**Background**

After a stroke, many people are left with one hand that will not open or close by itself. Therapists want it moved many times a day, mostly at home and without help. We need a hand rehabilitation set: a powered glove for the paralysed left hand, a small control box, a glove for the healthy right hand that commands the same movement, and a soft exercise ball. We make components on our own lines and tooling, so we prefer a few pieces repeated often to many different ones.

**Goals**

- Curl each finger from straight through at least 170° (sum of its joints) and the thumb through 90°, then straighten them under power against mild muscle tone.
- Close or open the hand within 15 s at full force.
- Help the hand to hold a full drinking glass, about 70 mm across and 0.5 kg.
- Let the user set force and speed.

**Constraints**

- 30,000 sets a year.
- One adult size: fingertips up to 55 mm round; thumb and thickest finger bones up to 62 mm.
- No more than 200 g on the powered hand and 600 g for the set.
- Box no larger than 120 x 80 x 50 mm with nothing plugged in, standing up to 1 m from the hand.
- 5 V supply through USB-C, 2 hours of use away from it, and use while charging.
- Loss of power, or one touch by the user, must release the hand within 5 s.
- If the control fails, closing force may rise no more than a quarter above its highest setting.
- No finger may be pulled back beyond straight.
- Indoor use on a table.

The designer's answer:

## What the hand asks for

The glove must push both ways, weigh little, and tolerate joints whose centres I cannot locate exactly. The glass weighs 5 N. With cloth on glass at a friction of about 0.4, it needs roughly 6 N of squeeze from each side. I aim for 0.2 to 0.3 N m at each bend of a finger in that grip.

| Choice | Taken | Alternative | Why it loses |
|---|---|---|---|
| Drive | air bellows on the backs of the digits | motors and cables | needs a cable each way, ten in all; 7 mm off a joint, 0.2 N m takes 29 N, pressed into the finger |
| Bellows | short sections between seats | one long bellows a finger | buckles at about 19 kPa (below) |
| Air channels | one for all digits | one a digit | eight more three-way valves: 112 g and 1.8 A |
| Pump, valves, cell | on the table | on the forearm | their 147 g and the glove's 163 g exceed 200 g |

One channel means that single fingers cannot be trained. Whether the therapists need that is still to be asked of the buyer.

## Short bellows that do not buckle

Pressure lengthens a bellows. A tape under it cannot lengthen, so the chain curls. Vacuum shortens it and straightens the finger.

Each section is 21 mm long, with five folds 20 mm across and 14 mm at the valleys. The effective area is 210 mm². The axis stands 11.5 mm above the cloth, which leaves 1.5 mm under the folds. With 2 mm of cloth and 0.5 mm of tape, the lever is 14 mm. At 100 kPa that gives 21 N x 14 mm = 0.29 N m, less the spring of the folds.

I estimate a fold's rate at 5.2 N/mm, still to be measured, so a section has 1.04 N/mm. At rest it buckles at 2π x 1.04 / 21 = 0.31 N/mm², three times the working pressure; stretched to 30 mm at the thumb's full curl, at a little over twice. Twenty folds without seats would have 0.26 N/mm over 84 mm, and buckle at 0.019 N/mm².

The index and little fingers take four sections, the middle and ring fingers five, and the thumb two. All twenty are the same piece, moulded in a relaxed finger's 22° curve, so the folds work both ways from rest.

Left to itself, vacuum would pull a finger past straight. Inside each section the two spigots therefore run on into stops, 7.75 mm long and 9.4 mm across, which meet at straight. From there the vacuum only presses them together, with at most 60 kPa x 210 mm² = 13 N. Notches in their ends let air into the folds.

| Digit | Most bend a section | Closing moment left there, 100 kPa |
|---|---|---|
| Middle, ring | 38° | 0.23 N m |
| Index, little | 47.5° | 0.19 N m |
| Thumb | 45° and 60° | 0.20 and 0.14 N m |

These moments assume linear folds. Real folds stiffen; I estimate that the thumb may keep only 0.07 N m at full curl.

## Where the thrust goes

At the relief pressure a chain pushes with 21 N. Stretch cloth would give way, so one woven polyester tape, 16 x 0.5 mm and rated at 1500 N, runs the length of each digit. Every seat is sewn through it. The root seat has a heel reaching 19 mm back, which keeps the thrust from tipping it. The cloth only pads.

The tape lies about 8 mm above the finger's joints. Over 190° (3.3 rad) the root therefore travels about 27 mm forward. The finger tubes stand in bows to pay that out, and the stretch cloth on the back of the hand must follow.

## One hose, two directions

A 5 V diaphragm pump gives 3 l/min, +120 and -60 kPa. Two three-way valves reverse it: energised, the pump fills the glove; released, it empties it. A third valve stands open without current and vents the glove. A relief valve is set to hold the running pump at 100 kPa. A pressure sensor ends each stroke; the highest force setting ends its own where the pressure stops rising, so that a failed control finds no higher one.

Bellows, hose and tubes hold about 0.15 l at full curl. Going from -60 to +100 kPa takes about 0.26 l of free air. At half the pump's free flow, 25 ml/s, that is about 10 s.

The 8 x 5 mm hose is about 1.15 m long. It ends in a quarter-turn plug at the box and a welded distributor at the wrist, which feeds five 5 x 3 mm tubes.

## A box that opens at its sockets

The box is 106 x 72 x 45 mm. Its seam is high, at 34.3 mm, so the USB-C and mirror openings are notches open to the seam and need no side cores; only the air port does. The valves are stacked at the heights of the pump's nipples, so short straight tubes join them. Pump and cell lie in foam between ribs of both shells.

The main board hangs under the cover. Two touch keys (force, speed) lie under a flush acrylic panel, and the power button reaches through it. Leads run on keyed plugs and are long enough to stand the cover beside the tub.

Pump and valves draw 0.45 + 0.44 + 0.1 = 1 A at 5 V. An 18650 cell of 3.4 Ah holds 12.6 Wh.

## Following the healthy hand

A reed switch and a magnet sit on the knitted glove's middle finger. Curling parts them: I estimate that the field at the contact falls from 4.6 to 2.2 mT, which must be tested, and the switch opens at 2.8. This commands open or close, not a position between.

## Pieces and processes

| Pieces | Material | Process | What it asks of the shape |
|---|---|---|---|
| Tub, cover | ABS | injection moulding | 1° draft, 2 mm walls |
| Seats, connectors, plugs, caps, air socket and elbows, distributor and its lid, sensor housings | ABS | injection moulding | hooks open sideways; passages widen toward the core's exit |
| 20 bellows | plasticised PVC | blow moulding | folds as deep as wide; necks sized afterwards |
| Panel, gusset, straps, loops, backs, band | fabric | die cutting | flat blanks |
| Finger and thumb stalls | fabric | forming over a fingertip | 3° draft |
| Key panel | acrylic | laser cutting | engraved key rings, an opening for the power button |
| Boards | FR4 | etching, reflow | all of the main board's sockets on its underside |
| Sleeves, pads; ball | foam | die cutting; moulding | |
| Pump, valves, sensor, cell, power button, tubes, hose, tapes, knitted glove | | bought | |

At 600,000 bellows a year, blowing suits better than casting rubber, which holds each mould while it cures.

## Building and servicing

1. Bond each chain on the bench and leak-test it.
2. Sew tape, cloth and loops while nothing stiff is on them, then tack on the seats, spaced as on a chain pressed straight against its stops.
3. Snap the chain in sideways and bond the tip cap, which shuts the last hook.
4. Sew on the welded distributor and push on the tubes.
5. Run the joined pump, valves and air socket on the bench with the port shut, and set the relief valve to hold 100 kPa. Load the tub, fit and plug in the boards, and close the box with four screws from below.
6. Fit the hose and cycle the set.

The cell can be changed by opening the box. The glove and its bonded hose unplug and are replaced together, since the bonded tip caps shut the chains in.

## Check against the brief

| Target | Verdict |
|---|---|
| 170° and 90° of curl | To be tested: travel is 190° and 105°, but the thumb's moment at the end is doubtful |
| Opening against mild tone | To be tested: vacuum gives 0.18 N m, and the folds take 0.09 of it at straight |
| 15 s a stroke | To be tested: about 10 s estimated |
| Glass, 0.5 kg | Missed by fingertips and thumb alone, to be tested with the palm: the four fingertips press with at least 10 N together (0.29 N m each, 100 to 123 mm from the root joint along the digit), the thumb with 5 N (55 mm), which carries 2 x 0.4 x 5 N = 4 N of the glass's 5 N. The palm has to help, or the stalls need a facing with a friction above 0.5 |
| Force and speed settings | To be tested: there is a key for each, but the firmware behind them is not part of this design |
| 30,000 a year, few pieces | Few pieces, met: one bellows used 20 times, one seat 15 times. The volume isn't shown: cycle times and cavities for 600,000 bellows and 450,000 such seats, and the sewing hours, have to be worked out |
| 55 and 62 mm round | Met: 61 and 69 mm inside |
| 200 g and 600 g | Met on estimates of 163 and 516 g, with 13 g for the stops; to be weighed |
| Box size | Met: 106 x 72 x 45 mm, within 120 x 80 x 50 mm |
| Indoors, on a table | Open: the box stands on four feet; its air slots are not sealed against water, nor is the 0.4 mm gap round the power button, where a spill from the glass can reach the key board. The button needs a membrane and the slots a raised rim, neither of them in the model yet |
| 1 m from the hand | Met for the powered hand: 1.15 m of hose; the mirror glove's cable, about 0.75 m, keeps the healthy hand nearer, and must grow to the hose's length to serve at 1 m |
| Healthy hand commands the same movement | To be tested: it commands only open or close, and the switching fields are estimates. The buyer must say whether that is enough; positions between would need a bend sensor |
| USB-C, use while charging | To be tested: the pump's start draws about 3 A, all that a USB-C charger gives at 5 V, so the firmware must start it in a ramp |
| 2 hours | Met on estimates: with a tenth lost in the converter, 12.6 Wh x 0.9 / 4.6 W = 2.5 h. A cell of 2.6 Ah would give 1.9 h; this one charges a third longer. Aged by a fifth, it too drops just under 2 h and must be changed |
| Release within 5 s | To be tested: the vent opens without current, and the power button cuts the supply |
| Force within a quarter | To be tested: the relief valve holds the pump at the highest setting's own 100 kPa. One that opened at 115 kPa would raise the moment at the thumb's end joint by a third, from 0.14 to 0.18 N m. What remains is the shift between slow and full pump. If the pump's flow falls evenly with pressure, 3 l/min x (1 - 100/120) = 0.5 l/min is left at 100 kPa, and at 5 kPa for each l/min the valve shifts by 2.5 kPa. A quarter of the 0.07 N m feared at the thumb allows 0.0175 N m / (210 mm² x 14 mm) = 6 kPa |
| Not beyond straight | To be tested: a straight section is drawn 15.6 mm long between its seats, and its two stops measure 2 x 7.75 = 15.5 mm. The seats must be tacked at the stops' spacing, or each section goes 0.5° past straight. The stops then meet, so they take the vacuum's whole 13 N and leave none to bend the finger back. At the thumb's full curl they clear the valleys by 0.6 mm if the section bends evenly. Whether they do, and how far cloth and seats still give, must be tested |
| Many times a day, at home, without help | Not shown: the buyer must name the cycles, for a fatigue test of folds and bonds, and putting the glove on with one hand has to be tried |

There is no separate emergency stop. The power key is therefore a push button, which any glove can work, where a touch key might not answer. The two touch keys must be tried through the knitted glove.

I release the set to patients only when the stops, the relief valve and the button have passed their tests.

design.py (build123d, millimetres) builds the pieces and their assembly, and ends with product, the parts list, where each made piece names the folder of its shop programs. Its other words: bodies: what moves as one, the first standing still; joins: how the copies of a body hold; joints: a tree, each at 0 in the pose drawn; cables: drawn only; order: each copy with the way it comes from, and how far; show: about six seconds of the product at work; stands: false if it is held, hung or bolted down; mounted: what a wall, door or bench holds; slings: cloth or cord fast to two bodies; yearly: how many are made in a year; spec: the ratings, loads, sizes and flows of such a product; drives: what moves each axis; tools: tool points with their payload. Part 1 of 3:

FILE: design.py
"""Pneumatic hand rehabilitation set: powered left glove, pump box, mirror glove and exercise ball."""

import functools
import math
from collections import Counter, namedtuple

from build123d import *


# ---------------------------------------------------------------- sizes: pump box
BOX_W, BOX_L, BOX_R = 72, 106, 14
BOX_HIGH, BOX_LOW = 45, 42.5  # top at the port end and at the far end
SEAM_Z = 34.3
WALL, DRAFT, RIB, RIB_DRAFT = 2, 1, 1.4, 0.5
PLAY = 0.2  # between moulded pieces that slip together
LIP_W, LIP_H, LIP_PLAY = 0.9, 1.5, 0.15
FOOT_D, FOOT_H = 8, 1
FEET = [(x, y) for x in (-26, 26) for y in (-31, 31)]
FLOOR_Z = FOOT_H + WALL
PANEL_T, PANEL_RIM, PANEL_PLAY, DECK = 1, 2.2, 0.3, 1.6
KEY_D, KEY_LINE, KEY_DEPTH, KEY_PITCH, POWER_KEY_Y = 15, 0.6, 0.3, 17.5, 32.5  # the rings that mark the keys are engraved
KEYS_Y = [POWER_KEY_Y - k * KEY_PITCH for k in (1, 2)]  # force, speed
BUTTON_W, BUTTON_BODY_H, BUTTON_D, BUTTON_H, BUTTON_HOLE = 12, 3.5, 7, 4.3, 12.8  # the power button reaches through deck and panel
LAMP_Y, LAMP_WINDOW = 42, 4
WELLS = [(x, y) for x in (-25, 25) for y in (-42.5, 42.5)]
WELL_D, WELL_BORE, WELL_TOP, BOSS_D = 7.8, 6.2, 27, 5.2
CASE_SCREW, CASE_PILOT, CASE_HOLE = (2.6, 10, 4.9, 2.1), 2.1, 2.9  # thread, length, head across and high
BOARD_SCREW, BOARD_PILOT, BOARD_HOLE = (2, 5, 3.8, 1.7), 1.6, 2.3
VENT_W, VENT_L, VENT_PITCH, VENTS, VENT_AT = 1.6, 14, 4, 5, (3, 40)
PORT_X = 7.5  # USB-C to the left of the middle, mirror jack to the right
USB_W, USB_H, USB_L, USB_PLAY = 8.94, 3.2, 6.8, 0.2  # USB Type-C receptacle, mouth 8.34 x 2.56
JACK_W, JACK_H, JACK_L, JACK_AXIS, JACK_DEEP = 9, 11, 14.4, 6.5, 9.5  # DC barrel socket 5.5 x 2.1
BARREL_D, JACK_HOLE = 5.5, 6.2
AIR_Z, KEYHOLE_D, KEYHOLE_EDGE = 10, 8.1, 0.4
SHANK_D, SHANK_L, NOSE_D, NOSE_BORE, NOSE_L, NOSE_PASSAGE = 7.6, 4, 6.7, 6.9, 10, 2.4
LUG_R, LUG_W, LUG_T = 5.2, 2.6, 1.5  # quarter-turn lugs
ORING_BORE, ORING_CORD, ORING_AT, ORING_LEAD = 4.5, 1.5, 7, 20  # the ring passes the keyhole untouched
GRIP_D, GRIP_L, GRIP_RIBS = 11.2, 9, 3
FACE_Y = -BOX_L / 2
PLUG_Y = FACE_Y + 0.3  # the leaning wall at the air port
TOP = Pos(0, 0, (BOX_HIGH + BOX_LOW) / 2) * Rot(-math.degrees(math.atan((BOX_HIGH - BOX_LOW) / BOX_L)), 0, 0)

PUMP_X, PUMP_Z, PUMP_END = -17.5, 19, 38
MOTOR_D, MOTOR_L, HEAD_D, HEAD_L = 24.4, 31, 27, 21
PUMP_FOAM, PUMP_SLEEVE_L, PUMP_RIBS_Y = 3, 24, (15, 30)
TERMINAL_PITCH, TERMINAL_Z, TERMINAL_L = 6, 7, 2.5
NOZZLE_Y = PUMP_END - MOTOR_L - HEAD_L - 3.5
VALVE_X, VALVE_W, VALVE_L, VALVE_HEAD, PAD_T, GUIDE_T = 4.5, 12, 20, 4.5, 1, 1.6
PAD_FLAT = [(x * (VALVE_W - 1) / 2, y * (VALVE_L - 2) / 2, 1) for x, y in ((-1, -1), (1, -1), (1, 1), (-1, 1))]
VALVE_Z = (AIR_Z, AIR_Z + VALVE_W + PAD_T)  # outlet valve below, inlet valve above
CELL_X, CELL_Z, CELL_D, CELL_L = 22.8, 14, 18.6, 68
CELL_FOAM, CELL_SLEEVE_L, CELL_RIBS_Y = 1, 54, (-22, 22)
SADDLE_W, SADDLES_Y = 6, (-3, 17)  # under the cover, on both sides of the cell's middle
FOAM_SQUEEZE, STOP_W, STOP_H, STOP_PLAY = 0.33, 10, 8, 0.5
SOCKET_Y, SOCKET_D, SOCKET_FLANGE, TEE_Y, TEE_D = -48.5, 10.8, (16, 1.6), -39.5, 6.4
RELIEF_X, RELIEF_STEM = -8, 4
GAUGE_X, GAUGE_PORT, GAUGE_W, GAUGE_L = 9.5, 3, 9, 7  # the pressure sensor, at the other end of the cross passage
RISER_D, RISER_SHOULDER, RISER_TOP, BRANCH_X = 3.6, 5.6, 10, -1.5  # from the cross passage's axis
VENT_VALVE_W, VENT_VALVE_L, VENT_VALVE_HEAD, VENT_TUBE_L = 10, 15, 5, 12
BOARD_Z, BOARD_T = 37.6, 1  # parts hang under the board
BOARD_FRONT, BOARD_STEP, BOARD_BACK, BOARD_NARROW, BOARD_WIDE = -51.4, -38.5, -11, 42, 62
BOARD_HOLES = [(x * s, y) for x, y in ((17.5, -46.5), (27.5, -25)) for s in (-1, 1)]
KEY_BOARD_W, KEY_BOARD_T, KEY_BOARD_FROM, KEY_BOARD_TO, KEY_SOCKET_Y = 22, 1, -10.5, 45, 21
USB_Y, JACK_Y, HEADER_Y = FACE_Y + 0.4, FACE_Y + WALL + 0.3, BOARD_BACK - 1  # mouths
Header = namedtuple("Header", "poles pitch wide high long")
PH2, SH3, SH6 = Header(2, 2, 5.9, 4.8, 7.6), Header(3, 1, 5, 2.9, 4.25), Header(6, 1, 8, 2.9, 4.25)  # JST PH and SH
FIT3 = Header(3, 3, 12.6, 4.8, 9.9)  # Micro-Fit 3.0
HEADER_X = {"pump": -27.2, "keys": -18.8, "vent": -10.4, "inlet": -3.4, "outlet": 3.6, "cell": 14, "sensor": 27.5}
PLUG_OUT, PLUG_GRIP, WIRE_D, CELL_WIRE_D = 2, 0.04, 1.1, 1.6
LANES = {"pump": (-25, 30), "inlet": (2, 18), "outlet": (7.5, 18), "vent": (-9, -2), "cell": (14, 20), "sensor": (28.5, -1)}  # where each lead passes the cover's ribs
LOOPS_AT = {"pump": (PUMP_X, 49), "inlet": (4.5, 40), "outlet": (9, 45), "vent": (-7, 9), "cell": (15, 49), "sensor": (28.5, 12)}

# ---------------------------------------------------------------- sizes: air lines
TUBE_D, TUBE_BORE, HOSE_D, HOSE_BORE = 5, 3, 8, 5
Barb = namedtuple("Barb", "shank crest bore long steps")
SMALL_BARB, LARGE_BARB = Barb(3.6, 3.9, 1.4, 6, 1), Barb(5.8, 6.4, 3, 11, 2)
HOSE_DROP = [(2, -92, 8.5), (11, -108, 5.5)]
HOSE_ON_TABLE = [(27, -123), (54, -139), (111, -159), (220, -185), (350, -150), (430, -30), (440, 110), (400, 212), (350, 255), (290, 283), (235, 303)]
HOSE_RISE = [(190, 309, 5), (158, 297, 8), (148, 268, 15)]
CORD_D = 3
CORD_ON_TABLE = [(-15, -88), (-33, -75), (-46, -58), (-49, -36), (-67, -19), (-92, -10), (-123, -8), (-144, -6), (-147, 6), (-120, 23), (-102, 41), (-96, 57),
                 (-108, 71), (-145, 86), (-180, 102), (-199, 111), (-212, 104), (-224, 87), (-244, 58), (-266, 42), (-286, 54), (-282, 76), (-262, 88)]

# ---------------------------------------------------------------- sizes: bellows chains
SECTION_L, SECTION_BEND, FOLDS = 21, 22, 5  # one bellows along its middle line; it rests in the curve of a relaxed finger
SECTION_R = SECTION_L / math.radians(SECTION_BEND)
FOLD_D, FOLD_ROOT, FOLD_CREST = 20, 3.2, 2.4
VALLEY_D, VALLEY_WALL, CREST_WALL = 14, 0.8, 0.5  # a fold is as deep as it is wide, and blowing thins it toward its crest
NECK_D, NECK_BORE, NECK_L = 12.6, 11.4, 3.1  # both necks are sized inside after blowing
SPIGOT_D, SPIGOT_BORE = NECK_BORE + 0.1, 7.4  # the soft necks are stretched on and solvent-bonded
LIMIT_D, LIMIT_L, LIMIT_NOTCH = 9.4, 7.75, (1.5, 2)  # spigots run on into stops, which meet when a section is straight; notch deep and wide
AXIS_H = 11.5  # chain above the cloth
SEAT_D, SEAT_W, SEAT_BORE, PEDESTAL_W = 19.4, 7, NECK_D + PLAY, 13
HOOK_LIP, HOOK_FLARE = 0.4, 30  # each lip stands so far into the neck's way
CORE_SLOT, CORE_SLOT_Y = (7.5, 1.2), -0.75  # cores an anchor seat's pedestal, clear of the leg that carries the hook
SOLE_W, SOLE_T, STITCH_HOLE, STITCH_EDGE = 17, 1.1, 1.2, 1.6
NEEDLE_ROOM = 3.5  # from a sewing hole's axis to whatever stands up beside it, for the needle clamp and the foot
TONGUE_W, STITCH_ACROSS = 10, 3  # a sole ends in a tongue under the folds, with two holes for one tack
END_HOOK_W, END_SOLE_T, HEEL_L, HEEL_T = 4.6, 2.4, 19, 3.4  # root and tip seats, which take a chain's thrust
SOLE_END, TIP_SOLE_END = (wide / 2 + NEEDLE_ROOM + STITCH_EDGE for wide in (SEAT_W, END_HOOK_W))
ANCHOR_SIDE = [(5, SOLE_W - 0.2, SOLE_T), (SOLE_END, TONGUE_W, SOLE_T - 0.1)]  # along from the hook, wide, thick
ANCHOR_SOLE = [*((-x, wide, thick) for x, wide, thick in ANCHOR_SIDE[::-1]), (0, SOLE_W, SOLE_T + 0.2), *ANCHOR_SIDE]
ROOT_SOLE = [(-HEEL_L, PEDESTAL_W, SOLE_T), (0, SOLE_W + 1, HEEL_T), (8.5, SOLE_W - 0.4, SOLE_T)]
TIP_SOLE = [(-TIP_SOLE_END, TONGUE_W, SOLE_T - 0.1), (-4.5, PEDESTAL_W + 0.2, SOLE_T + 0.1), (0, PEDESTAL_W + 0.4, END_SOLE_T), (9.4, PEDESTAL_W - 0.4, SOLE_T)]
CAP_D, CAP_TOP_L, CAP_SOLE_L, CAP_EDGE = 20.6, 8, 14, 1.2
CAP_NOSE = Plane((CAP_TOP_L - SEAT_W / 2, 0, CAP_D / 2), z_dir=(CAP_D / 2 + AXIS_H, 0, CAP_SOLE_L - CAP_TOP_L))
CAP_WALL, INLET_L, FLANGE_D, FLANGE_T, FLANGE_DRAFT = 1.8, 14, 15.2, 1.4, 0.1
ROOT_HOOK_X = SEAT_W / 2 - NECK_L - FLANGE_T - (END_HOOK_W + PLAY) / 2  # behind the first neck
TIP_HOOK_X, TIP_HOOK_D = (END_HOOK_W - SEAT_W) / 2, CAP_D - 2 * (CAP_WALL + PLAY)  # round the last neck, inside the cap
WORKING = RELIEF = 0.1  # air pressures in N/mm2: the relief valve holds the running pump at the highest force setting
# N/mm, in plasticised PVC of 95 Shore A. A section between its seats squirms at 2 pi x its rate / its length: 0.31 N/mm2 at rest,
# 0.24 at a finger's full stroke and 0.21 at the thumb's
FOLD_RATE = 5.2

# ---------------------------------------------------------------- sizes: cloth
CLOTH = 2  # foam rubber faced with stretch jersey
STAY_W, STAY_T = 16, 0.5  # woven tape under each finger's back
PIVOT = AXIS_H + CLOTH + STAY_T  # a chain bends about its stay tape, which slides over the wearer's joints
FINGER_W, ROOT_W, TAIL, TIP_L, LOOP_W = 25, 21, 24, 22, 10
LENGTHS = ("Knuckle", "Middle", "Tip")  # of a digit's back and stay: under its first bellows, those between, and its last
LOOP_LAP = 6  # both ends of a loop turn in under the stay tape
STALL_DEEP = {"Finger stall": 14, "Thumb stall": 18}  # inside: 61 and 69 round
LOOP_DEEP = {"Finger loop": 15, "Wide loop": 19}  # inside: 61 and 69 round
STALL_DRAFT = 3
FINGER_CURL, FINGER_SPEED = 70 + 80 + 40, 65  # degrees of a finger's three joints, and degrees a second
STITCH_PITCH, STITCH_L, THREAD, HEM_R = 3.2, 1.8, 0.6, 6.5
Fold = namedtuple("Fold", "start radius angle")  # start in the flat, radius of the middle layer, angle toward the inside
HAND = Pos(210.5, 136, 59.5) * Rot(0, 0, -61.5) * Rot(0, -15.5, 0) * Rot(-90, 0, 0)  # X to the fingers, Y to the little finger, Z out of the back
ACROSS = HAND * Rot(0, 0, -90)  # X to the thumb side, Y to the fingers
PANEL_FOLDS = [Fold(-48, 9, 50), Fold(23, 14, 20), Fold(50, 9, 50)]
PANEL_FLAT = [(-48, -17), (-40, -11), (-23, -8.5), (-1, -6), (2, 0), (23, 2), (28, 4), (34, 11), (50, 7), (58, 0), (58, -22), (50, -31),
              (28, -54), (23, -60), (10, -75), (-20, -75), (-30, -52), (-40, -43), (-48, -36)]
GUSSET = HAND * Pos(-42, -6, -CLOTH) * Rot(0, 0, -109.5)
GUSSET_FOLDS = [Fold(4, 12, 70)]
GUSSET_FLAT = [(-11, -14, 3), (4, -19), (19, -25), (50, -17, 3), (42, 7, 3), (19, 13), (4, 17), (-11, 16, 3)]
PANEL_HEM, GUSSET_HEM = [(39, -42.5), (50, -31), (58, -22), (58, -1)], [(40, 7.5), (19, 13), (13, 14.6)]  # the edges that are overlocked
THUMB_ROOT = (42, -6.5, 21)  # on the gusset: along, across, turn
BAND_R, BAND_TOP, BAND_SIDE, BAND_FLARE = 20, (-18, 9), 12, Fold(0, 14, -25)
HOOK_T, HOOK_FLAT = 1, [(2, -85), (25, -75), (25, -56), (2, -66)]  # on the inner end of the band
STRAP_R, STRAP_FROM, STRAP_TO, STRAP_LAP, STRAP_W, STRAP_Y = 14.5, 35, -29, 6, 18, (-14, -28)
BLOCK = HAND * Pos(-94, 4.5, -CLOTH)  # the distributor
BLOCK_L, BLOCK_W, BLOCK_H, BLOCK_R, BLOCK_WALL, BLOCK_AXIS, BLOCK_PITCH = 22, 40, 11, 3, 1.6, 6, 10
BLOCK_TAB_W, BLOCK_EAVES, BLOCK_SKIRT = 5, 2, 1.5
RIDGE_W, RIDGE_H = 0.9, 0.4  # energy director of the weld
# A stay tape lies above the wearer's joints, so a finger's root seat moves up to 27 forward as the hand closes, the thumb's 15.
# Each finger tube stands in a bow that pays out 30, the thumb's more; no bend is under twice the tube's diameter
TUBE_BOWS = [(0, 0, 30), (-2, 0, 28), (-3, 0, 26), (-3, 0, 26), (6, -4, 26)]  # from the index to the little finger, and the thumb
THUMB_PORT_X = -5
GLASS = Pos(156.5, 103.5, 14) * Rot(-1.3, -1.3, 0)
GLASS_D, GLASS_H, GLASS_NECK, GLASS_WALL = 67, 143, 13, 1.6

# ---------------------------------------------------------------- sizes: mirror glove
FIST = Pos(-133, 71, 68) * Rot(0, 0, -19)  # about the ball
BALL_D, KNIT = 50, 1.5
CUFF_AT, CUFF_TURN, CUFF_L, CUFF_HALF, CUFF_RIBS, CUFF_RIB = (-87, 17, -12), -16, 30, (27, 35), 36, 0.6
PALM = [(-68, 12, -12, -16, 24, 32), (-58, 8, -13, -20, 27.5, 37), (-47, 0, -15, -32, 26, 42), (-38, -12, -16, -42, 19, 43),
        (-30, -22, -17, -42, 15, 42), (-24, -28, -17, -42, 10, 36)]  # x, y, z, heading, half thickness, half height
KNIT_DIGITS = [  # x, y, z, radius
    [(-53, 9, -4, 15.5), (-39, 21, 7, 17), (-18, 29, 15, 17), (4, 30, 22, 15), (17, 26, 23, 13), (24, 18, 19, 11), (30, 9, 15, 9)],
    [(-46, -9, 2, 14), (-26, -26, 8, 15), (-7, -34, 10, 13.5), (10, -32, 12, 12.5), (22, -22, 15, 11), (27, -9, 17, 9)],
    [(-43, -14, -19, 13), (-23, -37, -15, 13), (-3, -42, -12, 12.5), (15, -37.5, -9, 11.5), (28, -27, -6, 11.5), (32, -12, -5, 10)],
    [(-42, -10, -32, 12), (-21, -33, -36, 12), (0, -38, -33, 11), (18, -35, -28, 10.5), (31, -22, -24, 10), (29, -5, -21, 9)],
    [(-45, -2, -36, 11), (-24, -19, -48, 11), (-6, -20, -47, 10), (9, -13, -40, 9.5), (13, 1, -30, 8.5)]]
SENSOR = FIST * Pos(-21, -54.4, -13.5) * Rot(0, 0, -3) * Rot(0, -6, 0) * Rot(80, 0, 0)  # X along the middle finger, Z out of it
SENSOR_W, SENSOR_H, SENSOR_STRAP, SWITCH_L, MAGNET_L = 15, 9.5, 1.5, 16, 9
SENSOR_FOLD, SENSOR_BLEND = Fold(26, 10, 40), 2.2
REED_D, REED_L, REED_Z, MAGNET_D, MAGNET_T = 6, 31, 4.8, 6, 2


# ---------------------------------------------------------------- helpers
def outline(points, plane=Plane.XY):
    """A closed sketch through (x, y) or (x, y, corner radius)."""
    with BuildSketch(plane) as sketch:
        Polygon(*[p[:2] for p in points], align=None)
        for x, y, radius in (p for p in points if len(p) > 2):
            fillet(sketch.vertices().sort_by_distance((x, y, 0))[0], radius)
    return sketch.sketch


def rounded(wide, long, radius, plane):
    with BuildSketch(plane) as sketch:
        RectangleRounded(wide, long, radius)
    return sketch.sketch


def discs(d, plane, places=((0, 0),)):
    with BuildSketch(plane) as sketch:
        with Locations(*places):
            Circle(d / 2)
    return sketch.sketch


def bars(wide, long, plane, places=((0, 0),)):
    with BuildSketch(plane) as sketch:
        with Locations(*places):
            Rectangle(wide, long)
    return sketch.sketch


def downward(z):
    """A level plane that looks down; X stays, Y turns round."""
    return Plane((0, 0, z), x_dir=(1, 0, 0), z_dir=(0, 0, -1))


def spot(place, x=0, y=0, z=0):
    return (place * Pos(x, y, z)).position


def way(place, x=0, y=0, z=0):
    return (spot(place, x, y, z) - place.position).normalized()


def arc(radius, angle):
    """The move along an arc that starts along X and curls toward -Z."""
    return Pos(0, 0, -radius) * Rot(0, angle, 0) * Pos(0, 0, radius)


@functools.cache
def barb(size):
    """A solid hose tail along X from the origin."""
    with BuildPart() as tail:
        tooth = 0.55 * size.long / size.steps
        teeth = [(size.long - k * tooth, d / 2) for k in range(size.steps, 0, -1) for d in (size.shank, size.crest)]
        revolve(outline([(-0.5, 0), (-0.5, size.shank / 2), *teeth, (size.long, size.shank / 2 - 0.1), (size.long, 0)]), Axis.X)
    return tail.part


def rod(d, start, end):
    """A round bar between two points, for passages and pins."""
    start, end = Vector(start), Vector(end)
    return Solid.make_cylinder(d / 2, (end - start).length, Plane(start, z_dir=end - start))


def core_pin(d, start, end):
    """A passage that widens from d, so that its pin draws out at the end."""
    start, end = Vector(start), Vector(end)
    long = (end - start).length
    return Solid.make_cone(d / 2, d / 2 + long / 100, long, Plane(start, z_dir=end - start))


# ---------------------------------------------------------------- cloth
def fold_length(fold):
    return fold.radius * math.radians(abs(fold.angle))


def on_cloth(folds, s, thick=CLOTH):
    """Where the outer face of folded cloth lies at s in the flat. It lies level at s = 0."""
    def walk(to):
        place, done = Pos(min(folds[0].start, 0), 0, 0), min(folds[0].start, 0)
        for fold in folds:
            if to > fold.start:
                part = min(to - fold.start, fold_length(fold))
                place *= Pos(fold.start - done, 0, 0) * arc(math.copysign(fold.radius, fold.angle) + thick / 2, fold.angle * part / fold_length(fold))
                done = fold.start + part
        return place * Pos(to - done, 0, 0)
    return walk(0).inverse() * walk(s)


def width_at(flat, s):
    crossings = [a[1] + (b[1] - a[1]) * (s - a[0]) / (b[0] - a[0]) for a, b in zip(flat, flat[1:] + flat[:1])
                 if a[0] != b[0] and min(a[0], b[0]) - 1e-6 <= s <= max(a[0], b[0]) + 1e-6]
    return min(crossings), max(crossings)


def folded(flat, folds, thick=CLOTH):
    """A die-cut blank, laid over folds that run along Y. It is sewn flat, and the hand gives it these folds"""
    blank = outline(flat)
    marks = [min(p[0] for p in flat), *(s for f in folds for s in (f.start, f.start + fold_length(f))), max(p[0] for p in flat)]
    with BuildPart() as cloth:
        for k, (a, b) in enumerate(zip(marks, marks[1:])):
            if k % 2:
                steps = 2 + int(abs(folds[k // 2].angle) / 10)
                stations = [a + (b - a) * i / steps for i in range(steps + 1)]
                loft([outline([(y0, 0), (y1, 0), (y1, -thick), (y0, -thick)], Plane(on_cloth(folds, s, thick) * Plane.YZ.location))
                      for s in stations for y0, y1 in [width_at(flat, s)]])
            elif b - a > 0.01:
                stretch = blank & bars(b - a, 1000, Plane.XY, [((a + b) / 2, 0)])
                extrude(on_cloth(folds, a, thick) * Pos(-a, 0, 0) * stretch, thick, dir=way(on_cloth(folds, a, thick), z=-1))
    return cloth.part


def section_fold(depth):
    """The fold under one bellows, of a layer whose middle lies so deep under the chain's axis."""
    return Fold(SEAT_W / 2, SECTION_R - depth, SECTION_BEND)


def back_pattern(start=0, start_w=FINGER_W, tip=False):
    """Blank and fold of the cloth under one bellows, from the middle of one seat to the middle of the next."""
    fold = section_fold(AXIS_H + CLOTH / 2)
    last = fold.start + fold_length(fold)
    end, corner = (last + SEAT_W / 2 + TIP_L, (FINGER_W / 2 - 0.1,)) if tip else (last + SEAT_W / 2, ())
    side = [(start, start_w / 2, *([4] if start else [])), *([(fold.start, start_w / 2), (last, FINGER_W / 2)] if start_w < FINGER_W else []),
            (end, FINGER_W / 2, *corner)]
    return [(x, -y, *r) for x, y, *r in side] + side[::-1], [fold]


def band_pattern():
    """Once round the wrist and over its own end, where hook and loop meet."""
    def corners(start, radius, side, bottom):
        quarter = radius * math.pi / 2
        return [start, start + quarter, start + quarter + side, start + 2 * quarter + side, start + 2 * quarter + side + bottom]
    under = corners(BAND_TOP[1], BAND_R, BAND_SIDE, BAND_TOP[1] - BAND_TOP[0])
    over = [-s for s in corners(-BAND_TOP[0], BAND_R, BAND_SIDE + CLOTH + HOOK_T, BAND_TOP[1] - BAND_TOP[0])]
    flare = over[4] - fold_length(BAND_FLARE)
    folds = [BAND_FLARE._replace(start=flare), *(Fold(s, BAND_R, 90) for s in (over[3], over[1], under[0], under[2]))]
    rows = [(flare - 7.5, -90, -68), (flare, -90, -66), (over[4], -89, -62), (over[3], -77, -46), (over[2], -69, -41), (over[1], -75, -40),
            (over[0], -114, -68),
            (under[0], -114, -69), (under[1], -96, -74), (under[2], -93, -72), (under[3], -89, -63), (under[4], -77, -51)]  # along, wrist edge, hand edge
    corner = lambda row: (7,) if row in (rows[0], rows[-1]) else ()
    return [(r[0], r[1], *corner(r)) for r in rows] + [(r[0], r[2], *corner(r)) for r in rows[::-1]], folds


STRAP = ACROSS * on_cloth(PANEL_FOLDS, STRAP_FROM) * Pos(0, 0, -CLOTH)


def strap_pattern():
    """From the web of the thumb slantwise across the palm to the edge of the hand."""
    inward = -STRAP_R - CLOTH / 2
    span = spot(ACROSS.inverse() * STRAP, z=inward) - Vector(STRAP_TO, 0, inward - CLOTH)
    sag = math.degrees(math.atan2(-span.Z, span.X))
    first = Fold(0, STRAP_R, 180 + sag - PANEL_FOLDS[1].angle)
    second = Fold(fold_length(first) + span.length, STRAP_R, 180 - sag)
    last = second.start + fold_length(second)
    rows = [(-STRAP_LAP, STRAP_Y[0]), (0, STRAP_Y[0]), (fold_length(first), STRAP_Y[0] - 6), (second.start, STRAP_Y[1]), (last + STRAP_LAP, STRAP_Y[1])]
    return [(s, y - STRAP_W / 2) for s, y in rows] + [(s, y + STRAP_W / 2) for s, y in rows[::-1]], [first, second]


def loop_pattern(deep):
    """A lap, a leg, the half round under the finger, a leg and a lap."""
    corner = Fold(LOOP_LAP, 1.5 * CLOTH, 90)
    leg = deep - FINGER_W / 2
    bottom = Fold(corner.start + fold_length(corner) + leg, (FINGER_W - CLOTH) / 2, 180)
    other = corner._replace(start=bottom.start + fold_length(bottom) + leg)
    end = other.start + fold_length(other) + LOOP_LAP
    return [(0, -LOOP_W / 2), (end, -LOOP_W / 2), (end, LOOP_W / 2), (0, LOOP_W / 2)], [corner, bottom, other]


def sensor_strap_pattern():
    end = SENSOR_FOLD.start + fold_length(SENSOR_FOLD) + MAGNET_L
    return [(0, -SENSOR_W / 2, 1), (end, -SENSOR_W / 2, 1), (end, SENSOR_W / 2, 1), (0, SENSOR_W / 2, 1)], [SENSOR_FOLD]


def sleeve_pattern(d, thick, long):
    fold = Fold(2, (d + thick) / 2, 330)
    end = fold.start + fold_length(fold)
    return [(0, -long / 2), (end, -long / 2), (end, long / 2), (0, long / 2)], [fold], thick


PATTERNS = {
    "knuckle_back": back_pattern(-TAIL, ROOT_W),
    "middle_back": back_pattern(),
    "tip_back": back_pattern(tip=True),
    "finger_loop": loop_pattern(LOOP_DEEP["Finger loop"]),
    "wide_loop": loop_pattern(LOOP_DEEP["Wide loop"]),
    "back_panel": (PANEL_FLAT, PANEL_FOLDS),
    "thumb_gusset": (GUSSET_FLAT, GUSSET_FOLDS),
    "wrist_band": band_pattern(),
    "palm_strap": strap_pattern(),
    "sensor_strap": (*sensor_strap_pattern(), SENSOR_STRAP),
    "pump_sleeve": sleeve_pattern(MOTOR_D, PUMP_FOAM, PUMP_SLEEVE_L),
    "cell_sleeve": sleeve_pattern(CELL_D, CELL_FOAM, CELL_SLEEVE_L),
}


def make_knuckle_back():
    return folded(*PATTERNS["knuckle_back"])


def make_middle_back():
    return folded(*PATTERNS["middle_back"])


def make_tip_back():
    return folded(*PATTERNS["tip_back"])


# A digit's stay is one uncut tape from the root seat's heel to the cap's nose. Every seat is tacked through it, and it takes the chain's
# 21 N of thrust with under 1% of stretch. It is drawn in parts, one for each joint that bends it
def stay(before=0, beyond=0):
    """From the middle of one seat to the middle of the next, and so much further."""
    fold = section_fold(PIVOT - STAY_T / 2)
    end = SEAT_W + fold_length(fold) + beyond
    return folded([(-before, -STAY_W / 2), (end, -STAY_W / 2), (end, STAY_W / 2), (-before, STAY_W / 2)], [fold], STAY_T)


def make_knuckle_stay():
    return stay(before=HEEL_L - ROOT_HOOK_X)


def make_middle_stay():
    return stay()


def make_tip_stay():
    return stay(beyond=CAP_SOLE_L - SEAT_W / 2)


def make_finger_loop():
    return folded(*PATTERNS["finger_loop"])


def make_wide_loop():
    """For the thumb and the first bones of the middle and ring fingers."""
    return folded(*PATTERNS["wide_loop"])


def make_back_panel():
    return folded(*PATTERNS["back_panel"])


def make_thumb_gusset():
    return folded(*PATTERNS["thumb_gusset"])


def make_wrist_band():
    return folded(*PATTERNS["wrist_band"])


def make_hook_tape():
    """Sewn on the band's inner end; it catches in the loop fabric of the outer one."""
    with BuildPart() as tape:
        extrude(outline(HOOK_FLAT), HOOK_T)
    return tape.part


def make_palm_strap():
    return folded(*PATTERNS["palm_strap"])


def fingertip(deep, inset=0, past=0):
    """A U-shaped trough with a round nose on z = 0, round a fingertip; it opens toward -X."""
    foot, centre, draft = FINGER_W / 2 - inset, TIP_L - FINGER_W / 2, math.radians(STALL_DRAFT)
    top = deep + CLOTH - inset
    radius = (foot * math.cos(draft) - top * math.sin(draft)) / (1 - math.sin(draft))
    shoulder = (radius * math.cos(draft), top - radius * (1 - math.sin(draft)))
    with BuildPart() as tip:
        with BuildSketch(Plane.YZ.offset(centre)):
            with BuildLine():
                Polyline((0, top), (0, 0), (foot, 0), shoulder)
                RadiusArc(shoulder, (0, top), -radius)
            make_face()
        revolve(axis=Axis((centre, 0, 0), (0, 0, -1)), revolution_arc=180)
        extrude(tip.faces().filter_by(Plane.YZ), centre + SEAT_W / 2 + past, dir=(-1, 0, 0))
    return tip.part


def stall(deep):
    with BuildPart() as cup:
        add(fingertip(deep))
        add(fingertip(deep, CLOTH, 1), mode=Mode.SUBTRACT)
    return cup.part


def make_finger_stall():
    return stall(STALL_DEEP["Finger stall"])


def make_thumb_stall():
    return stall(STALL_DEEP["Thumb stall"])


STITCH = [(STITCH_L, -0.1), (STITCH_L, THREAD / 2), (-THREAD / 2, THREAD / 2), (-THREAD / 2, -CLOTH), (0.1, -CLOTH), (0.1, -0.1)]  # inward, up


def overlock(path, inward, up):
    """A thread along a cloth's edge, with stitches over it; inward and up give their directions at a share of the path."""
    def across(share):
        return Plane(path @ share, x_dir=inward(share), z_dir=inward(share).cross(up(share)))
    count = int(path.length / STITCH_PITCH)
    with BuildPart() as seam:
        sweep(bars(1.2 * THREAD, 2 * THREAD, across(0), [(-THREAD / 3, -CLOTH)]), path)
        for k in range(count):
            extrude(outline(STITCH, across((k + 0.5) / count)), THREAD / 2, both=True)
    return seam.part


def make_tip_seam():
    """Round the fingertip, over the edges of back and stall; z = 0 is the back's outer face."""
    radius, centre, up = FINGER_W / 2, TIP_L - FINGER_W / 2, Vector(0, 0, 1)
    with BuildLine() as edge:
        Line((0, -radius), (centre, -radius))
        ThreePointArc((centre, -radius), (TIP_L, 0), (centre, radius))
        Line((centre, radius), (0, radius))
    path = edge.wire()
    return overlock(path, lambda share: up.cross(path % share), lambda share: up)


def make_edge_seam():
    """Along one edge of a finger's back, from seat to seat."""
    _, folds = PATTERNS["middle_back"]
    bent, inward = fold_length(folds[0]), Vector(0, 1, 0)
    points = [spot(on_cloth(folds, s), y=-FINGER_W / 2) for s in (0, SEAT_W / 2, (SEAT_W + bent) / 2, SEAT_W / 2 + bent, SEAT_W + bent)]
    with BuildLine() as edge:
        Line(*points[:2])
        ThreePointArc(*points[1:4])
        Line(*points[3:])
    path = edge.wire()
    return overlock(path, lambda share: inward, lambda share: (path % share).cross(inward))


def hem(corners, folds):
    """Overlock along a folded cloth's edge, through these corners of the flat, with the cloth on its left."""
    with BuildLine() as edge:
        FilletPolyline(*[corner[:2] for corner in corners], radius=HEM_R)
    line = edge.wire()
    count = int(line.length / STITCH_PITCH)
    stations = [(line @ (k / count), line % (k / count)) for k in range(count + 1)]
    places = [on_cloth(folds, at.X) * Pos(0, at.Y, 0) * Rot(0, 0, math.degrees(math.atan2(ahead.Y, ahead.X))) for at, ahead in stations]
    with BuildPart() as seam:
        loft([bars(2 * THREAD, 1.2 * THREAD, Plane(place * Plane.YZ.location), [(0, 0.2 - CLOTH)]) for place in places], ruled=True)
        with Locations(*(place * Pos(STITCH_PITCH / 2, 0, 0) for place in places[:-1])):
            add(extrude(outline(STITCH, Plane.YZ), THREAD / 2, both=True, mode=Mode.PRIVATE))
    return seam.part


def make_panel_seam():
    """From the web of the thumb to the index finger."""
    return hem(PANEL_HEM, PANEL_FOLDS)


def make_gusset_seam():
    return hem(GUSSET_HEM, GUSSET_FOLDS)


def make_band_seam():
    """Along the edge toward the hand, and round the loose end."""
    flat, folds = PATTERNS["wrist_band"]
    return hem(flat[-6:] + flat[:3], folds)


# ---------------------------------------------------------------- bellows chains
def fold_disc(at_valley, at_crest):
    """One fold, solid; less these walls it is the fold's inside."""
    crest, root, reach = FOLD_CREST / 2 - at_crest, FOLD_ROOT / 2 - at_valley, (FOLD_D - FOLD_CREST) / 2
    with BuildPart() as disc:
        with BuildSketch():
            with BuildLine():
                Polyline((-crest, reach), (-root, NECK_D / 2 - 1), (-root, 0), (root, 0), (root, NECK_D / 2 - 1), (crest, reach))
                ThreePointArc((crest, reach), (0, FOLD_D / 2 - at_crest), (-crest, reach))
            make_face()
        revolve(axis=Axis.X)
    return disc.part


SECTION_END = arc(SECTION_R, SECTION_BEND)


def bellows_form(inside=False, past=(0, 0)):
    """The outside or the inside of a bellows; the first fold's foot is at the origin."""
    neck, walls = (NECK_BORE, (VALLEY_WALL, CREST_WALL)) if inside else (NECK_D, (0, 0))
    first, last = (discs(neck, Plane(place * Plane.YZ.location)) for place in (Location(), SECTION_END))
    step, curl = SECTION_BEND / FOLDS, Axis((0, 0, -SECTION_R), (0, 1, 0))
    folds = [arc(SECTION_R, (k + 0.5) * step) for k in range(FOLDS)]
    with BuildPart() as form:
        with Locations(*folds):
            add(fold_disc(*walls))
        revolve(discs(VALLEY_D - 2 * walls[0], Plane(folds[0] * Plane.YZ.location)), curl, SECTION_BEND - step)
        revolve(first, curl, SECTION_BEND)
        extrude(first, -NECK_L - past[0])
        extrude(last, NECK_L + past[1])
    return form.part


def make_finger_bellows():
    """Blown in its resting curve. Air lengthens it and curls the finger; vacuum shortens it and straightens the finger."""
    with BuildPart() as tube:
        add(bellows_form())
        add(bellows_form(True, (1, 1)), mode=Mode.SUBTRACT)
    return tube.part


ANCHOR_STITCHES = [(x * (SOLE_END - STITCH_EDGE), y * STITCH_ACROSS) for x in (-1, 1) for y in (-1, 1)]
ROOT_STITCHES = [(x, y * across) for x, across in ((6.5, 6), (-7.5, 5), (2 - HEEL_L, 4.2)) for y in (-1, 1)]
TIP_STITCHES = [(x, y * STITCH_ACROSS) for x in (STITCH_EDGE - TIP_SOLE_END, 7) for y in (-1, 1)]


def hook(wide, d, pedestal):
    """A collar on its pedestal, open to the thumb side, where a finished chain snaps in."""
    half, bore, gap, lip = wide / 2, SEAT_BORE / 2, NECK_D / 2 - HOOK_LIP, -SEAT_BORE / 4
    mouth = gap + SEAT_D / 2 * math.tan(math.radians(HOOK_FLARE))
    with BuildPart() as collar:
        with BuildSketch(Plane.YZ):
            Circle(d / 2)
            with Locations((0, 0.5 - AXIS_H)):
                Rectangle(pedestal, AXIS_H - 2, align=(Align.CENTER, Align.MIN))
        extrude(amount=half, both=True, taper=DRAFT)
        revolve(outline([(-half, 0), (-half, bore + 0.06), (0, bore), (half, bore + 0.06), (half, 0)]), Axis.X, mode=Mode.SUBTRACT)
        extrude(outline([(0, gap), (lip, gap), (lip - SEAT_D / 2, mouth), (lip - SEAT_D / 2, -mouth), (lip, -gap), (0, -gap)], Plane.YZ), half, both=True,
                taper=-RIB_DRAFT, mode=Mode.SUBTRACT)
    return collar.part


def seat_on_sole(wide, d, pedestal, sole, stitches):
    with BuildPart() as seat:
        add(hook(wide, d, pedestal))
        loft([bars(across, thick, Plane.YZ.offset(x), [(0, thick / 2 - AXIS_H)]) for x, across, thick in sole], ruled=True)
        extrude(discs(STITCH_HOLE, Plane.XY.offset(-AXIS_H), stitches), HEEL_T, mode=Mode.SUBTRACT)
    return seat.part


def make_anchor_seat():
    """A hook round two necks, on a sole that is sewn to the cloth before the chain goes in."""
    with BuildPart() as seat:
        add(seat_on_sole(SEAT_W, SEAT_D, PEDESTAL_W, ANCHOR_SOLE, ANCHOR_STITCHES))
        with BuildSketch(Plane.YZ):
            with Locations((CORE_SLOT_Y, -SEAT_BORE / 2 - 2)):
                SlotOverall(*CORE_SLOT)
        extrude(amount=SEAT_W / 2, both=True, taper=-RIB_DRAFT, mode=Mode.SUBTRACT)
    return seat.part


def make_root_seat():
    """Stands between the inlet connector's flanges, on a solid pedestal and a long, stiff heel, which keeps the thrust from tipping it"""
    return seat_on_sole(END_HOOK_W, SEAT_D, SOLE_W, ROOT_SOLE, ROOT_STITCHES)


def make_tip_seat():
    """Stands between the last fold and the tip plug's flange, on a solid pedestal"""
    return seat_on_sole(END_HOOK_W, TIP_HOOK_D, PEDESTAL_W, TIP_SOLE, TIP_STITCHES)


def spigot(sign=1):
    """Profile of a spigot under a neck, from its shoulder over its lead-in to the end of its stop."""
    rows = [(NECK_L, SPIGOT_D + 0.04), (0.5, SPIGOT_D - 0.04), (0, SPIGOT_D - 0.6),  # back from the neck's foot, diameter
            (0, LIMIT_D + 0.2), (-LIMIT_L, LIMIT_D), (-LIMIT_L, SPIGOT_BORE + 0.2)]
    return [(sign * (SEAT_W / 2 - back), d / 2) for back, d in rows]


def make_middle_connector():
    shoulder, rib = SEAT_W / 2 - NECK_L, NECK_D / 2
    with BuildPart() as connector:
        revolve(outline([(0, SPIGOT_BORE / 2), *spigot(-1)[::-1], (-shoulder, rib), (shoulder, rib), *spigot()]), Axis.X)
        deep, wide = LIMIT_NOTCH  # lets air into the folds while two stops meet; every section has a middle connector at one end
        extrude(bars(2 * deep, NECK_D, Plane.XY, [(s * (SEAT_W / 2 + LIMIT_L), 0) for s in (-1, 1)]), wide / 2, both=True, mode=Mode.SUBTRACT)
    return connector.part


INLET_GROOVE = [ROOT_HOOK_X + side * (END_HOOK_W + PLAY) / 2 for side in (-1, 1)]


def inlet_passage(past=0):
    mouth = SEAT_W / 2 + LIMIT_L + past
    return outline([(mouth, 0), (mouth, SPIGOT_BORE / 2 + 0.15 + past / 60), (INLET_GROOVE[0], SPIGOT_BORE / 2),
                    (1 - INLET_L, SMALL_BARB.bore / 2 + 0.1),
                    (-INLET_L - SMALL_BARB.long - past, SMALL_BARB.bore / 2), (-INLET_L - SMALL_BARB.long - past, 0)])


def flange(start):
    """Profile of a flange beside a hook, from start along X."""
    end, body, rim = start + FLANGE_T, NECK_D / 2, FLANGE_D / 2
    return [(start, body), (start + FLANGE_DRAFT, rim), (end - FLANGE_DRAFT, rim), (end, body)]


def make_inlet_connector():
    rear, front = INLET_GROOVE
    with BuildPart() as inlet:
        revolve(outline([(-INLET_L, 0), (-INLET_L, TUBE_D / 2), *flange(rear - FLANGE_T), *flange(front), *spigot()[:-1], (SEAT_W / 2 + LIMIT_L, 0)]), Axis.X)
        with Locations(Pos(-INLET_L, 0, 0) * Rot(0, 0, 180)):
            add(barb(SMALL_BARB))
        revolve(inlet_passage(), Axis.X, mode=Mode.SUBTRACT)
    return inlet.part


PLUG_FLANGE_X = TIP_HOOK_X + (END_HOOK_W + PLAY) / 2


def make_tip_plug():
    """Shuts the last neck inside the cap."""
    with BuildPart() as plug:
        revolve(outline([(PLUG_FLANGE_X, 0), (PLUG_FLANGE_X, SPIGOT_BORE / 2), *spigot(-1)[::-1], (NECK_L - SEAT_W / 2, NECK_D / 2), *flange(PLUG_FLANGE_X),
                         (PLUG_FLANGE_X + FLANGE_T, 0)]), Axis.X)
    return plug.part


def cap_section(x, inset, drop=0):
    """A D that stands on its flat side."""
    radius, foot = CAP_D / 2 - inset, Vector(SOLE_W / 2 - inset, inset / 2 - AXIS_H - drop)
    turn = math.atan2(foot.Y, foot.X) + math.acos(radius / foot.length)
    y, z = radius * math.cos(turn), radius * math.sin(turn)
    with BuildSketch(Plane.YZ.offset(x)) as section:
        with BuildLine():
            Polyline((-y, z), (-foot.X, foot.Y), (foot.X, foot.Y), (y, z))
            ThreePointArc((y, z), (0, radius), (-y, z))
        make_face()
    return section.sketch


def cap_form(inset=0, drop=0):
    """The cap's outside, or with an inset its inside, which drops through the sole."""
    with BuildPart() as form:
        loft([cap_section(-SEAT_W / 2, inset, drop), cap_section(CAP_SOLE_L + 1 - SEAT_W / 2, inset + 0.3, drop)], ruled=True)
        split(bisect_by=CAP_NOSE.offset(-inset), keep=Keep.BOTTOM)
    return form.part


def make_tip_cap():
    """A hood, open behind and below. It is bonded over the tip seat, and shuts that hook."""
    with BuildPart() as cap:
        add(cap_form())
        chamfer(cap.faces().sort_by(Axis.X)[-1].edges().sort_by(Axis.Z)[1:], CAP_EDGE)
        add(cap_form(CAP_WALL, CAP_WALL), mode=Mode.SUBTRACT)
    return cap.part


# The digits: the first seat's place, the joints from there outward, the stall, and the loop under each seat
# that has one. The loops end 48 from the inside of the stall's nose, on the middle and ring fingers 70, and so lie ahead of the hand's webs
Digit = namedtuple("Digit", "root joints stall loops")
Joint = namedtuple("Joint", "name most speed")  # most: flexion from straight


def root(surface, along, across, splay):
    return surface * Pos(along, across, PIVOT) * Rot(0, 0, splay)


def finger(*names):
    """Like sections on one air channel share the finger's curl evenly."""
    return [Joint(name, FINGER_CURL / len(names), round(FINGER_SPEED / len(names))) for name in names]


SHORT_FINGER = finger("knuckle", "proximal", "middle", "end"), "Finger stall", {3: "Finger loop"}
LONG_FINGER = finger("knuckle", "proximal", "middle", "distal", "end"), "Finger stall", {3: "Wide loop", 4: "Finger loop"}
DIGITS = {
    "index": Digit(root(ACROSS * on_cloth(PANEL_FOLDS, 43) * Rot(0, 0, 90), 6, 0, -14), *SHORT_FINGER),
    "middle": Digit(root(HAND, -2, -12.5, 5.5), *LONG_FINGER),
    "ring": Digit(root(HAND, -10.5, 11, 7), *LONG_FINGER),
    "little": Digit(root(HAND, -13.5, 36, 8), *SHORT_FINGER),
    "thumb": Digit(root(GUSSET * on_cloth(GUSSET_FOLDS, THUMB_ROOT[0]), 0, *THUMB_ROOT[1:]), [Joint("base", 45, 15), Joint("end", 60, 20)],
                   "Thumb stall", {1: "Wide loop"}),
}
Link = namedtuple("Link", "digit joint start end length hemmed loop")  # start and end: the places of the seats on both sides of a joint
HEMMED = 3  # sections from the tip whose edges are overlocked


def links_of(name):
    digit, links = DIGITS[name], []
    for k, joint in enumerate(digit.joints):
        start, to_tip = links[-1].end if links else digit.root, len(digit.joints) - k
        length = "Knuckle" if k == 0 else "Tip" if to_tip == 1 else "Middle"
        links.append(Link(name, joint, start, start * Pos(SEAT_W / 2, 0, 0) * SECTION_END * Pos(SEAT_W / 2, 0, 0), length, k > 0 and to_tip <= HEMMED,
                          digit.loops.get(k)))
    return links


CHAINS = [links_of(name) for name in DIGITS]
LINKS = [link for chain in CHAINS for link in chain]

# ---------------------------------------------------------------- distributor, tubes and hose
BLOCK_PORTS = [Pos(BLOCK_L / 2, (k - 1.5) * BLOCK_PITCH, BLOCK_AXIS) for k in range(4)] + [Pos(THUMB_PORT_X, -BLOCK_W / 2, BLOCK_AXIS) * Rot(0, 0, -90)]
BLOCK_INLET = Pos(-BLOCK_L / 2 - BLOCK_EAVES, 0, BLOCK_AXIS) * Rot(0, 0, 180)  # on a stub, so that the hose clears the cover
BLOCK_BORE = BLOCK_EAVES + BLOCK_WALL + 1  # from a tail's root into the chamber
BLOCK_TAILS = [(port, SMALL_BARB) for port in BLOCK_PORTS] + [(BLOCK_INLET, LARGE_BARB)]
BLOCK_STITCH_X = BLOCK_L / 2 + BLOCK_EAVES + NEEDLE_ROOM + 0.5  # beyond the eaves of the cover, which is welded on first, and beside the tails
BLOCK_STITCHES = [(x * BLOCK_STITCH_X, y * BLOCK_PITCH) for x in (-1, 1) for y in (-1, 1)]


def block_room(past=0):
    with BuildPart() as room:
        extrude(rounded(BLOCK_L - 2 * BLOCK_WALL - 0.3, BLOCK_W - 2 * BLOCK_WALL - 0.3, BLOCK_R - BLOCK_WALL, Plane.XY.offset(BLOCK_WALL)),
                BLOCK_H - BLOCK_WALL + past, taper=-DRAFT)
    return room.part


def make_distributor():
    """One chamber with a tail for the hose and five for the fingers."""
    with BuildPart() as block:
        extrude(rounded(BLOCK_L, BLOCK_W, BLOCK_R, Plane.XY.offset(BLOCK_AXIS)), BLOCK_H - BLOCK_AXIS, taper=DRAFT)
        extrude(rounded(BLOCK_L, BLOCK_W, BLOCK_R, downward(BLOCK_AXIS)), BLOCK_AXIS, taper=DRAFT)
        extrude(bars(2 * (BLOCK_STITCH_X + STITCH_EDGE), BLOCK_TAB_W, Plane.XY, [(0, -BLOCK_PITCH), (0, BLOCK_PITCH)]), SOLE_T)  # sewing tabs
        add(BLOCK_INLET * rod(LARGE_BARB.shank, (-BLOCK_EAVES - 0.5, 0, 0), (0, 0, 0)))
        for port, size in BLOCK_TAILS:
            with Locations(port):
                add(barb(size))
            add(port * core_pin(size.bore, (-BLOCK_BORE, 0, 0), (size.long, 0, 0)), mode=Mode.SUBTRACT)
        add(block_room(), mode=Mode.SUBTRACT)
        with BuildPart():  # the ridge that melts in the weld, all round the middle of the rim
            for side, mode in ((1, Mode.ADD), (-1, Mode.SUBTRACT)):
                inset = (BLOCK_WALL - side * RIDGE_W) / 2
                extrude(rounded(BLOCK_L - 2 * inset, BLOCK_W - 2 * inset, BLOCK_R - inset, Plane.XY.offset(BLOCK_H)), RIDGE_H, taper=45 * side, mode=mode)
        extrude(discs(STITCH_HOLE, Plane.XY, BLOCK_STITCHES), SOLE_T, mode=Mode.SUBTRACT)
    return block.part


def make_distributor_cover():
    """Its skirt centres it on the chamber's rim; z = 0 is the weld. It is drawn on the ridge, before that melts down"""
    with BuildPart() as cover:
        extrude(rounded(BLOCK_L + 2 * BLOCK_EAVES, BLOCK_W + 2 * BLOCK_EAVES, BLOCK_R + BLOCK_EAVES, Plane.XY.offset(-BLOCK_SKIRT)), BLOCK_SKIRT + WALL,
                taper=DRAFT)
        fillet(cover.edges().group_by(Axis.Z)[-1], 1)
        extrude(rounded(BLOCK_L + PLAY, BLOCK_W + PLAY, BLOCK_R, downward(0)), BLOCK_SKIRT, taper=-DRAFT, mode=Mode.SUBTRACT)
    return cover.part


def swerve(start, leaving, end, arriving):
    """Two tangent arcs from one point and direction to another."""
    span = end - start
    ahead = span.dot(leaving + arriving)
    reach = span.dot(span) / (ahead + math.sqrt(ahead ** 2 + 2 * (1 - leaving.dot(arriving)) * span.dot(span)))
    joint = (start + end + (leaving - arriving) * reach) / 2
    return [Edge.make_tangent_arc(start, leaving, joint), Edge.make_tangent_arc(end, -arriving, joint)]


def tube(start, end, bow):
    """Tube 5 x 3 from one tail to another, with its middle so far off the straight way; X of both places points out of the tail."""
    first, last = spot(start, SMALL_BARB.long), spot(end, SMALL_BARB.long)
    crown = (first + last) / 2 + Vector(bow), (last - first).normalized()
    with BuildPart() as line:
        with BuildLine() as path:
            Line(start.position, first)
            add(swerve(first, way(start, 1), *crown) + swerve(*crown, last, way(end, -1)))
            Line(last, end.position)
        with BuildSketch(Plane(start * Plane.YZ.location)):
            Circle(TUBE_D / 2)
            Circle(TUBE_BORE / 2, mode=Mode.SUBTRACT)
        sweep(path=path.wire())
    return line.part


def inlet_tail(k):
    return BLOCK.inverse() * CHAINS[k][0].start * Pos(-INLET_L, 0, 0) * Rot(0, 0, 180)

def finger_tube(k):
    return tube(BLOCK_PORTS[k], inlet_tail(k), TUBE_BOWS[k])


def make_index_tube():
    return finger_tube(0)


def make_middle_tube():
    return finger_tube(1)


def make_ring_tube():
    return finger_tube(2)


def make_little_tube():
    return finger_tube(3)


def make_thumb_tube():
    return finger_tube(4)


HOSE_PLUG = Pos(0, PLUG_Y, AIR_Z) * Rot(0, 0, -90)  # X points out of the box


def make_hose():
    """Soft polyurethane. Each end is pushed over two barbs and solvent-bonded to its ABS tail, 200 mm2 against the air's 3 N and the arm's tugs."""
    start, end = HOSE_PLUG * Pos(GRIP_L, 0, 0), BLOCK * BLOCK_INLET
    on_tail = [LARGE_BARB.long * k / 2 for k in range(4)]
    points = [*(spot(start, s) for s in on_tail), *HOSE_DROP, *((x, y, HOSE_D / 2 + 0.6) for x, y in HOSE_ON_TABLE), *HOSE_RISE,
              *(spot(end, s) for s in on_tail[::-1])]
    stretched = [(0.2, HOSE_D / 2 - 0.6), (0.2, HOSE_D / 2 + 0.5), (LARGE_BARB.long - 4, HOSE_D / 2 + 0.7), (LARGE_BARB.long + 1, HOSE_D / 2 + 0.15),
                 (LARGE_BARB.long + 1, HOSE_D / 2 - 0.6)]
    with BuildPart() as hose:
        with BuildLine():
            Spline(*points, tangents=(way(start, 1), way(end, -1)))
        with BuildSketch(Plane(start * Plane.YZ.location)):
            Circle(HOSE_D / 2)
            Circle(HOSE_BORE / 2, mode=Mode.SUBTRACT)
        sweep()
        for tail in (start, end):  # it swells over both tails
            revolve(outline(stretched, Plane(tail)), Axis(tail.position, way(tail, 1)))
            add(tail * rod(LARGE_BARB.shank - 0.1, (-1, 0, 0), (LARGE_BARB.long, 0, 0)), mode=Mode.SUBTRACT)
    return hose.part


def make_hose_plug():
    """Pushed in and turned a quarter, so that its lugs lie behind the wall."""
    pitch, groove = GRIP_L / GRIP_RIBS, 0.7 * ORING_CORD
    ribs = [p for k in range(GRIP_RIBS) for r in [GRIP_D / 2 - 0.3 * k]
            for p in ((k * pitch, r - 1.2), (k * pitch + 0.1, r, 0.5), (k * pitch + 1.9, r, 0.5), (k * pitch + 2, r - 1.5))]
    nose = [(-NOSE_L, 0), (-NOSE_L, NOSE_D / 2 - 0.5), (0.5 - NOSE_L, NOSE_D / 2), (-ORING_AT - groove, NOSE_D / 2), (-ORING_AT - groove, ORING_BORE / 2),
            (groove - ORING_AT, ORING_BORE / 2), (groove - ORING_AT, NOSE_D / 2), (-SHANK_L - 0.5, NOSE_D / 2), (-SHANK_L, SHANK_D / 2), (0, SHANK_D / 2)]
    with BuildPart() as plug:
        revolve(outline([*nose, *ribs, (GRIP_L, ribs[-1][1]), (GRIP_L, 0)]), Axis.X)
        with Locations((GRIP_L, 0, 0)):
            add(barb(LARGE_BARB))
        extrude(bars(LUG_T, 2 * LUG_R, Plane.XY, [(-WALL - 0.3 - LUG_T / 2, 0)]), LUG_W / 2, both=True)
        for bore, end in ((NOSE_PASSAGE, -NOSE_L), (LARGE_BARB.bore, GRIP_L + LARGE_BARB.long)):
            add(core_pin(bore, (0, 0, 0), (end, 0, 0)), mode=Mode.SUBTRACT)
    return plug.part


def make_o_ring():
    with BuildPart() as ring:
        Torus((ORING_BORE + ORING_CORD) / 2, ORING_CORD / 2)
    return ring.part


def make_glass():
    radius, neck = GLASS_D / 2, GLASS_H - GLASS_NECK
    with BuildPart() as glass:
        revolve(outline([(0, 0), (radius, 0, 6), (radius, neck - 4), (radius - 0.8, neck), (radius + 0.8, GLASS_H), (radius + 0.8 - GLASS_WALL, GLASS_H),
                         (radius - 0.8 - GLASS_WALL, neck), (radius - GLASS_WALL, neck - 4), (radius - GLASS_WALL, 3, 5), (0, 3)], Plane.XZ))
    return glass.part


# ---------------------------------------------------------------- pump box
def plan(inset, plane):
    return rounded(BOX_W - 2 * inset, BOX_L - 2 * inset, BOX_R - inset, plane)


def cradle(x, z, d, ys, span, base, high, thick=RIB):
    """Ribs across the box that reach from base, high up or down, hollowed for a round body."""
    with BuildPart() as ribs:
        for y in ys:
            plane = Plane(((span[0] + span[1]) / 2, y, base), x_dir=(1, 0, 0), z_dir=(0, 0, high))
            extrude(bars(span[1] - span[0], thick, plane), abs(high), taper=RIB_DRAFT)
        add(rod(d, (x, -BOX_L, z), (x, BOX_L, z)), mode=Mode.SUBTRACT)
    return ribs.part


PUMP_SEAT, CELL_SEAT = (d + 2 * foam * (1 - FOAM_SQUEEZE) for d, foam in ((MOTOR_D, PUMP_FOAM), (CELL_D, CELL_FOAM)))
END_STOPS = [(x, y + side * (STOP_PLAY + WALL / 2)) for x, y, side in (
    (CELL_X, -CELL_L / 2, -1), (CELL_X, CELL_L / 2, 1), (PUMP_X - 9, PUMP_END - MOTOR_L - HEAD_L, -1), (PUMP_X + 3.5, PUMP_END, 1))]


def keyhole(depth):
    with BuildPart() as hole:
        with BuildSketch(Plane.XZ.offset(-FACE_Y - WALL - 0.8)):
            with Locations((0, AIR_Z)):
                Circle(KEYHOLE_D / 2)
                Rectangle(LUG_W + 2 * PLAY, 2 * LUG_R + 2 * PLAY)
        extrude(amount=depth)
        mouth, end = KEYHOLE_D / 2 + KEYHOLE_EDGE, FACE_Y + WALL + 0.8 - depth
        revolve(outline([(0, PLUG_Y + KEYHOLE_EDGE), (KEYHOLE_D / 2, PLUG_Y + KEYHOLE_EDGE), (mouth, PLUG_Y), (mouth, end), (0, end)], Plane.XY.offset(AIR_Z)),
                Axis((0, 0, AIR_Z), (0, 1, 0)))  # lead-in
    return hole.part


def jack_notch():
    """Open to the seam, where the cover shuts it."""
    with BuildPart() as notch:
        with BuildSketch(Plane.XZ.offset(-FACE_Y)):
            with Locations((PORT_X, BOARD_Z - JACK_AXIS + JACK_HOLE / 2)):
                SlotCenterToCenter(JACK_HOLE, JACK_HOLE, rotation=90)
        extrude(amount=-WALL - 0.5)
    return notch.part


def usb_notch():
    """Open to the seam, where the tub shuts it."""
    with BuildPart() as notch:
        with BuildSketch(Plane.XZ.offset(-FACE_Y)):
            with Locations((-PORT_X, BOARD_Z + USB_PLAY)):
                RectangleRounded(USB_W + 2 * USB_PLAY, 2 * USB_H, USB_H / 2, align=(Align.CENTER, Align.MAX))
        extrude(amount=-WALL - 0.5)
    return notch.part


def tongues(play):
    """Along the straight sides of the seam, but for the stretch by the sockets."""
    with BuildSketch(Plane.XY.offset(SEAM_Z)) as strips:
        for wide, long in ((BOX_W, BOX_L - 2 * BOX_R + 2 * play), (BOX_W - 2 * BOX_R + 2 * play, BOX_L)):
            Rectangle(wide, long)
        add(plan(WALL - LIP_W - play, Plane.XY), mode=Mode.INTERSECT)
        add(plan(WALL + play, Plane.XY), mode=Mode.SUBTRACT)
        with Locations((0, FACE_Y)):
            Rectangle(2 * PORT_X + USB_W + 3 - 4 * play, 4 * WALL, mode=Mode.SUBTRACT)
    return strips.sketch
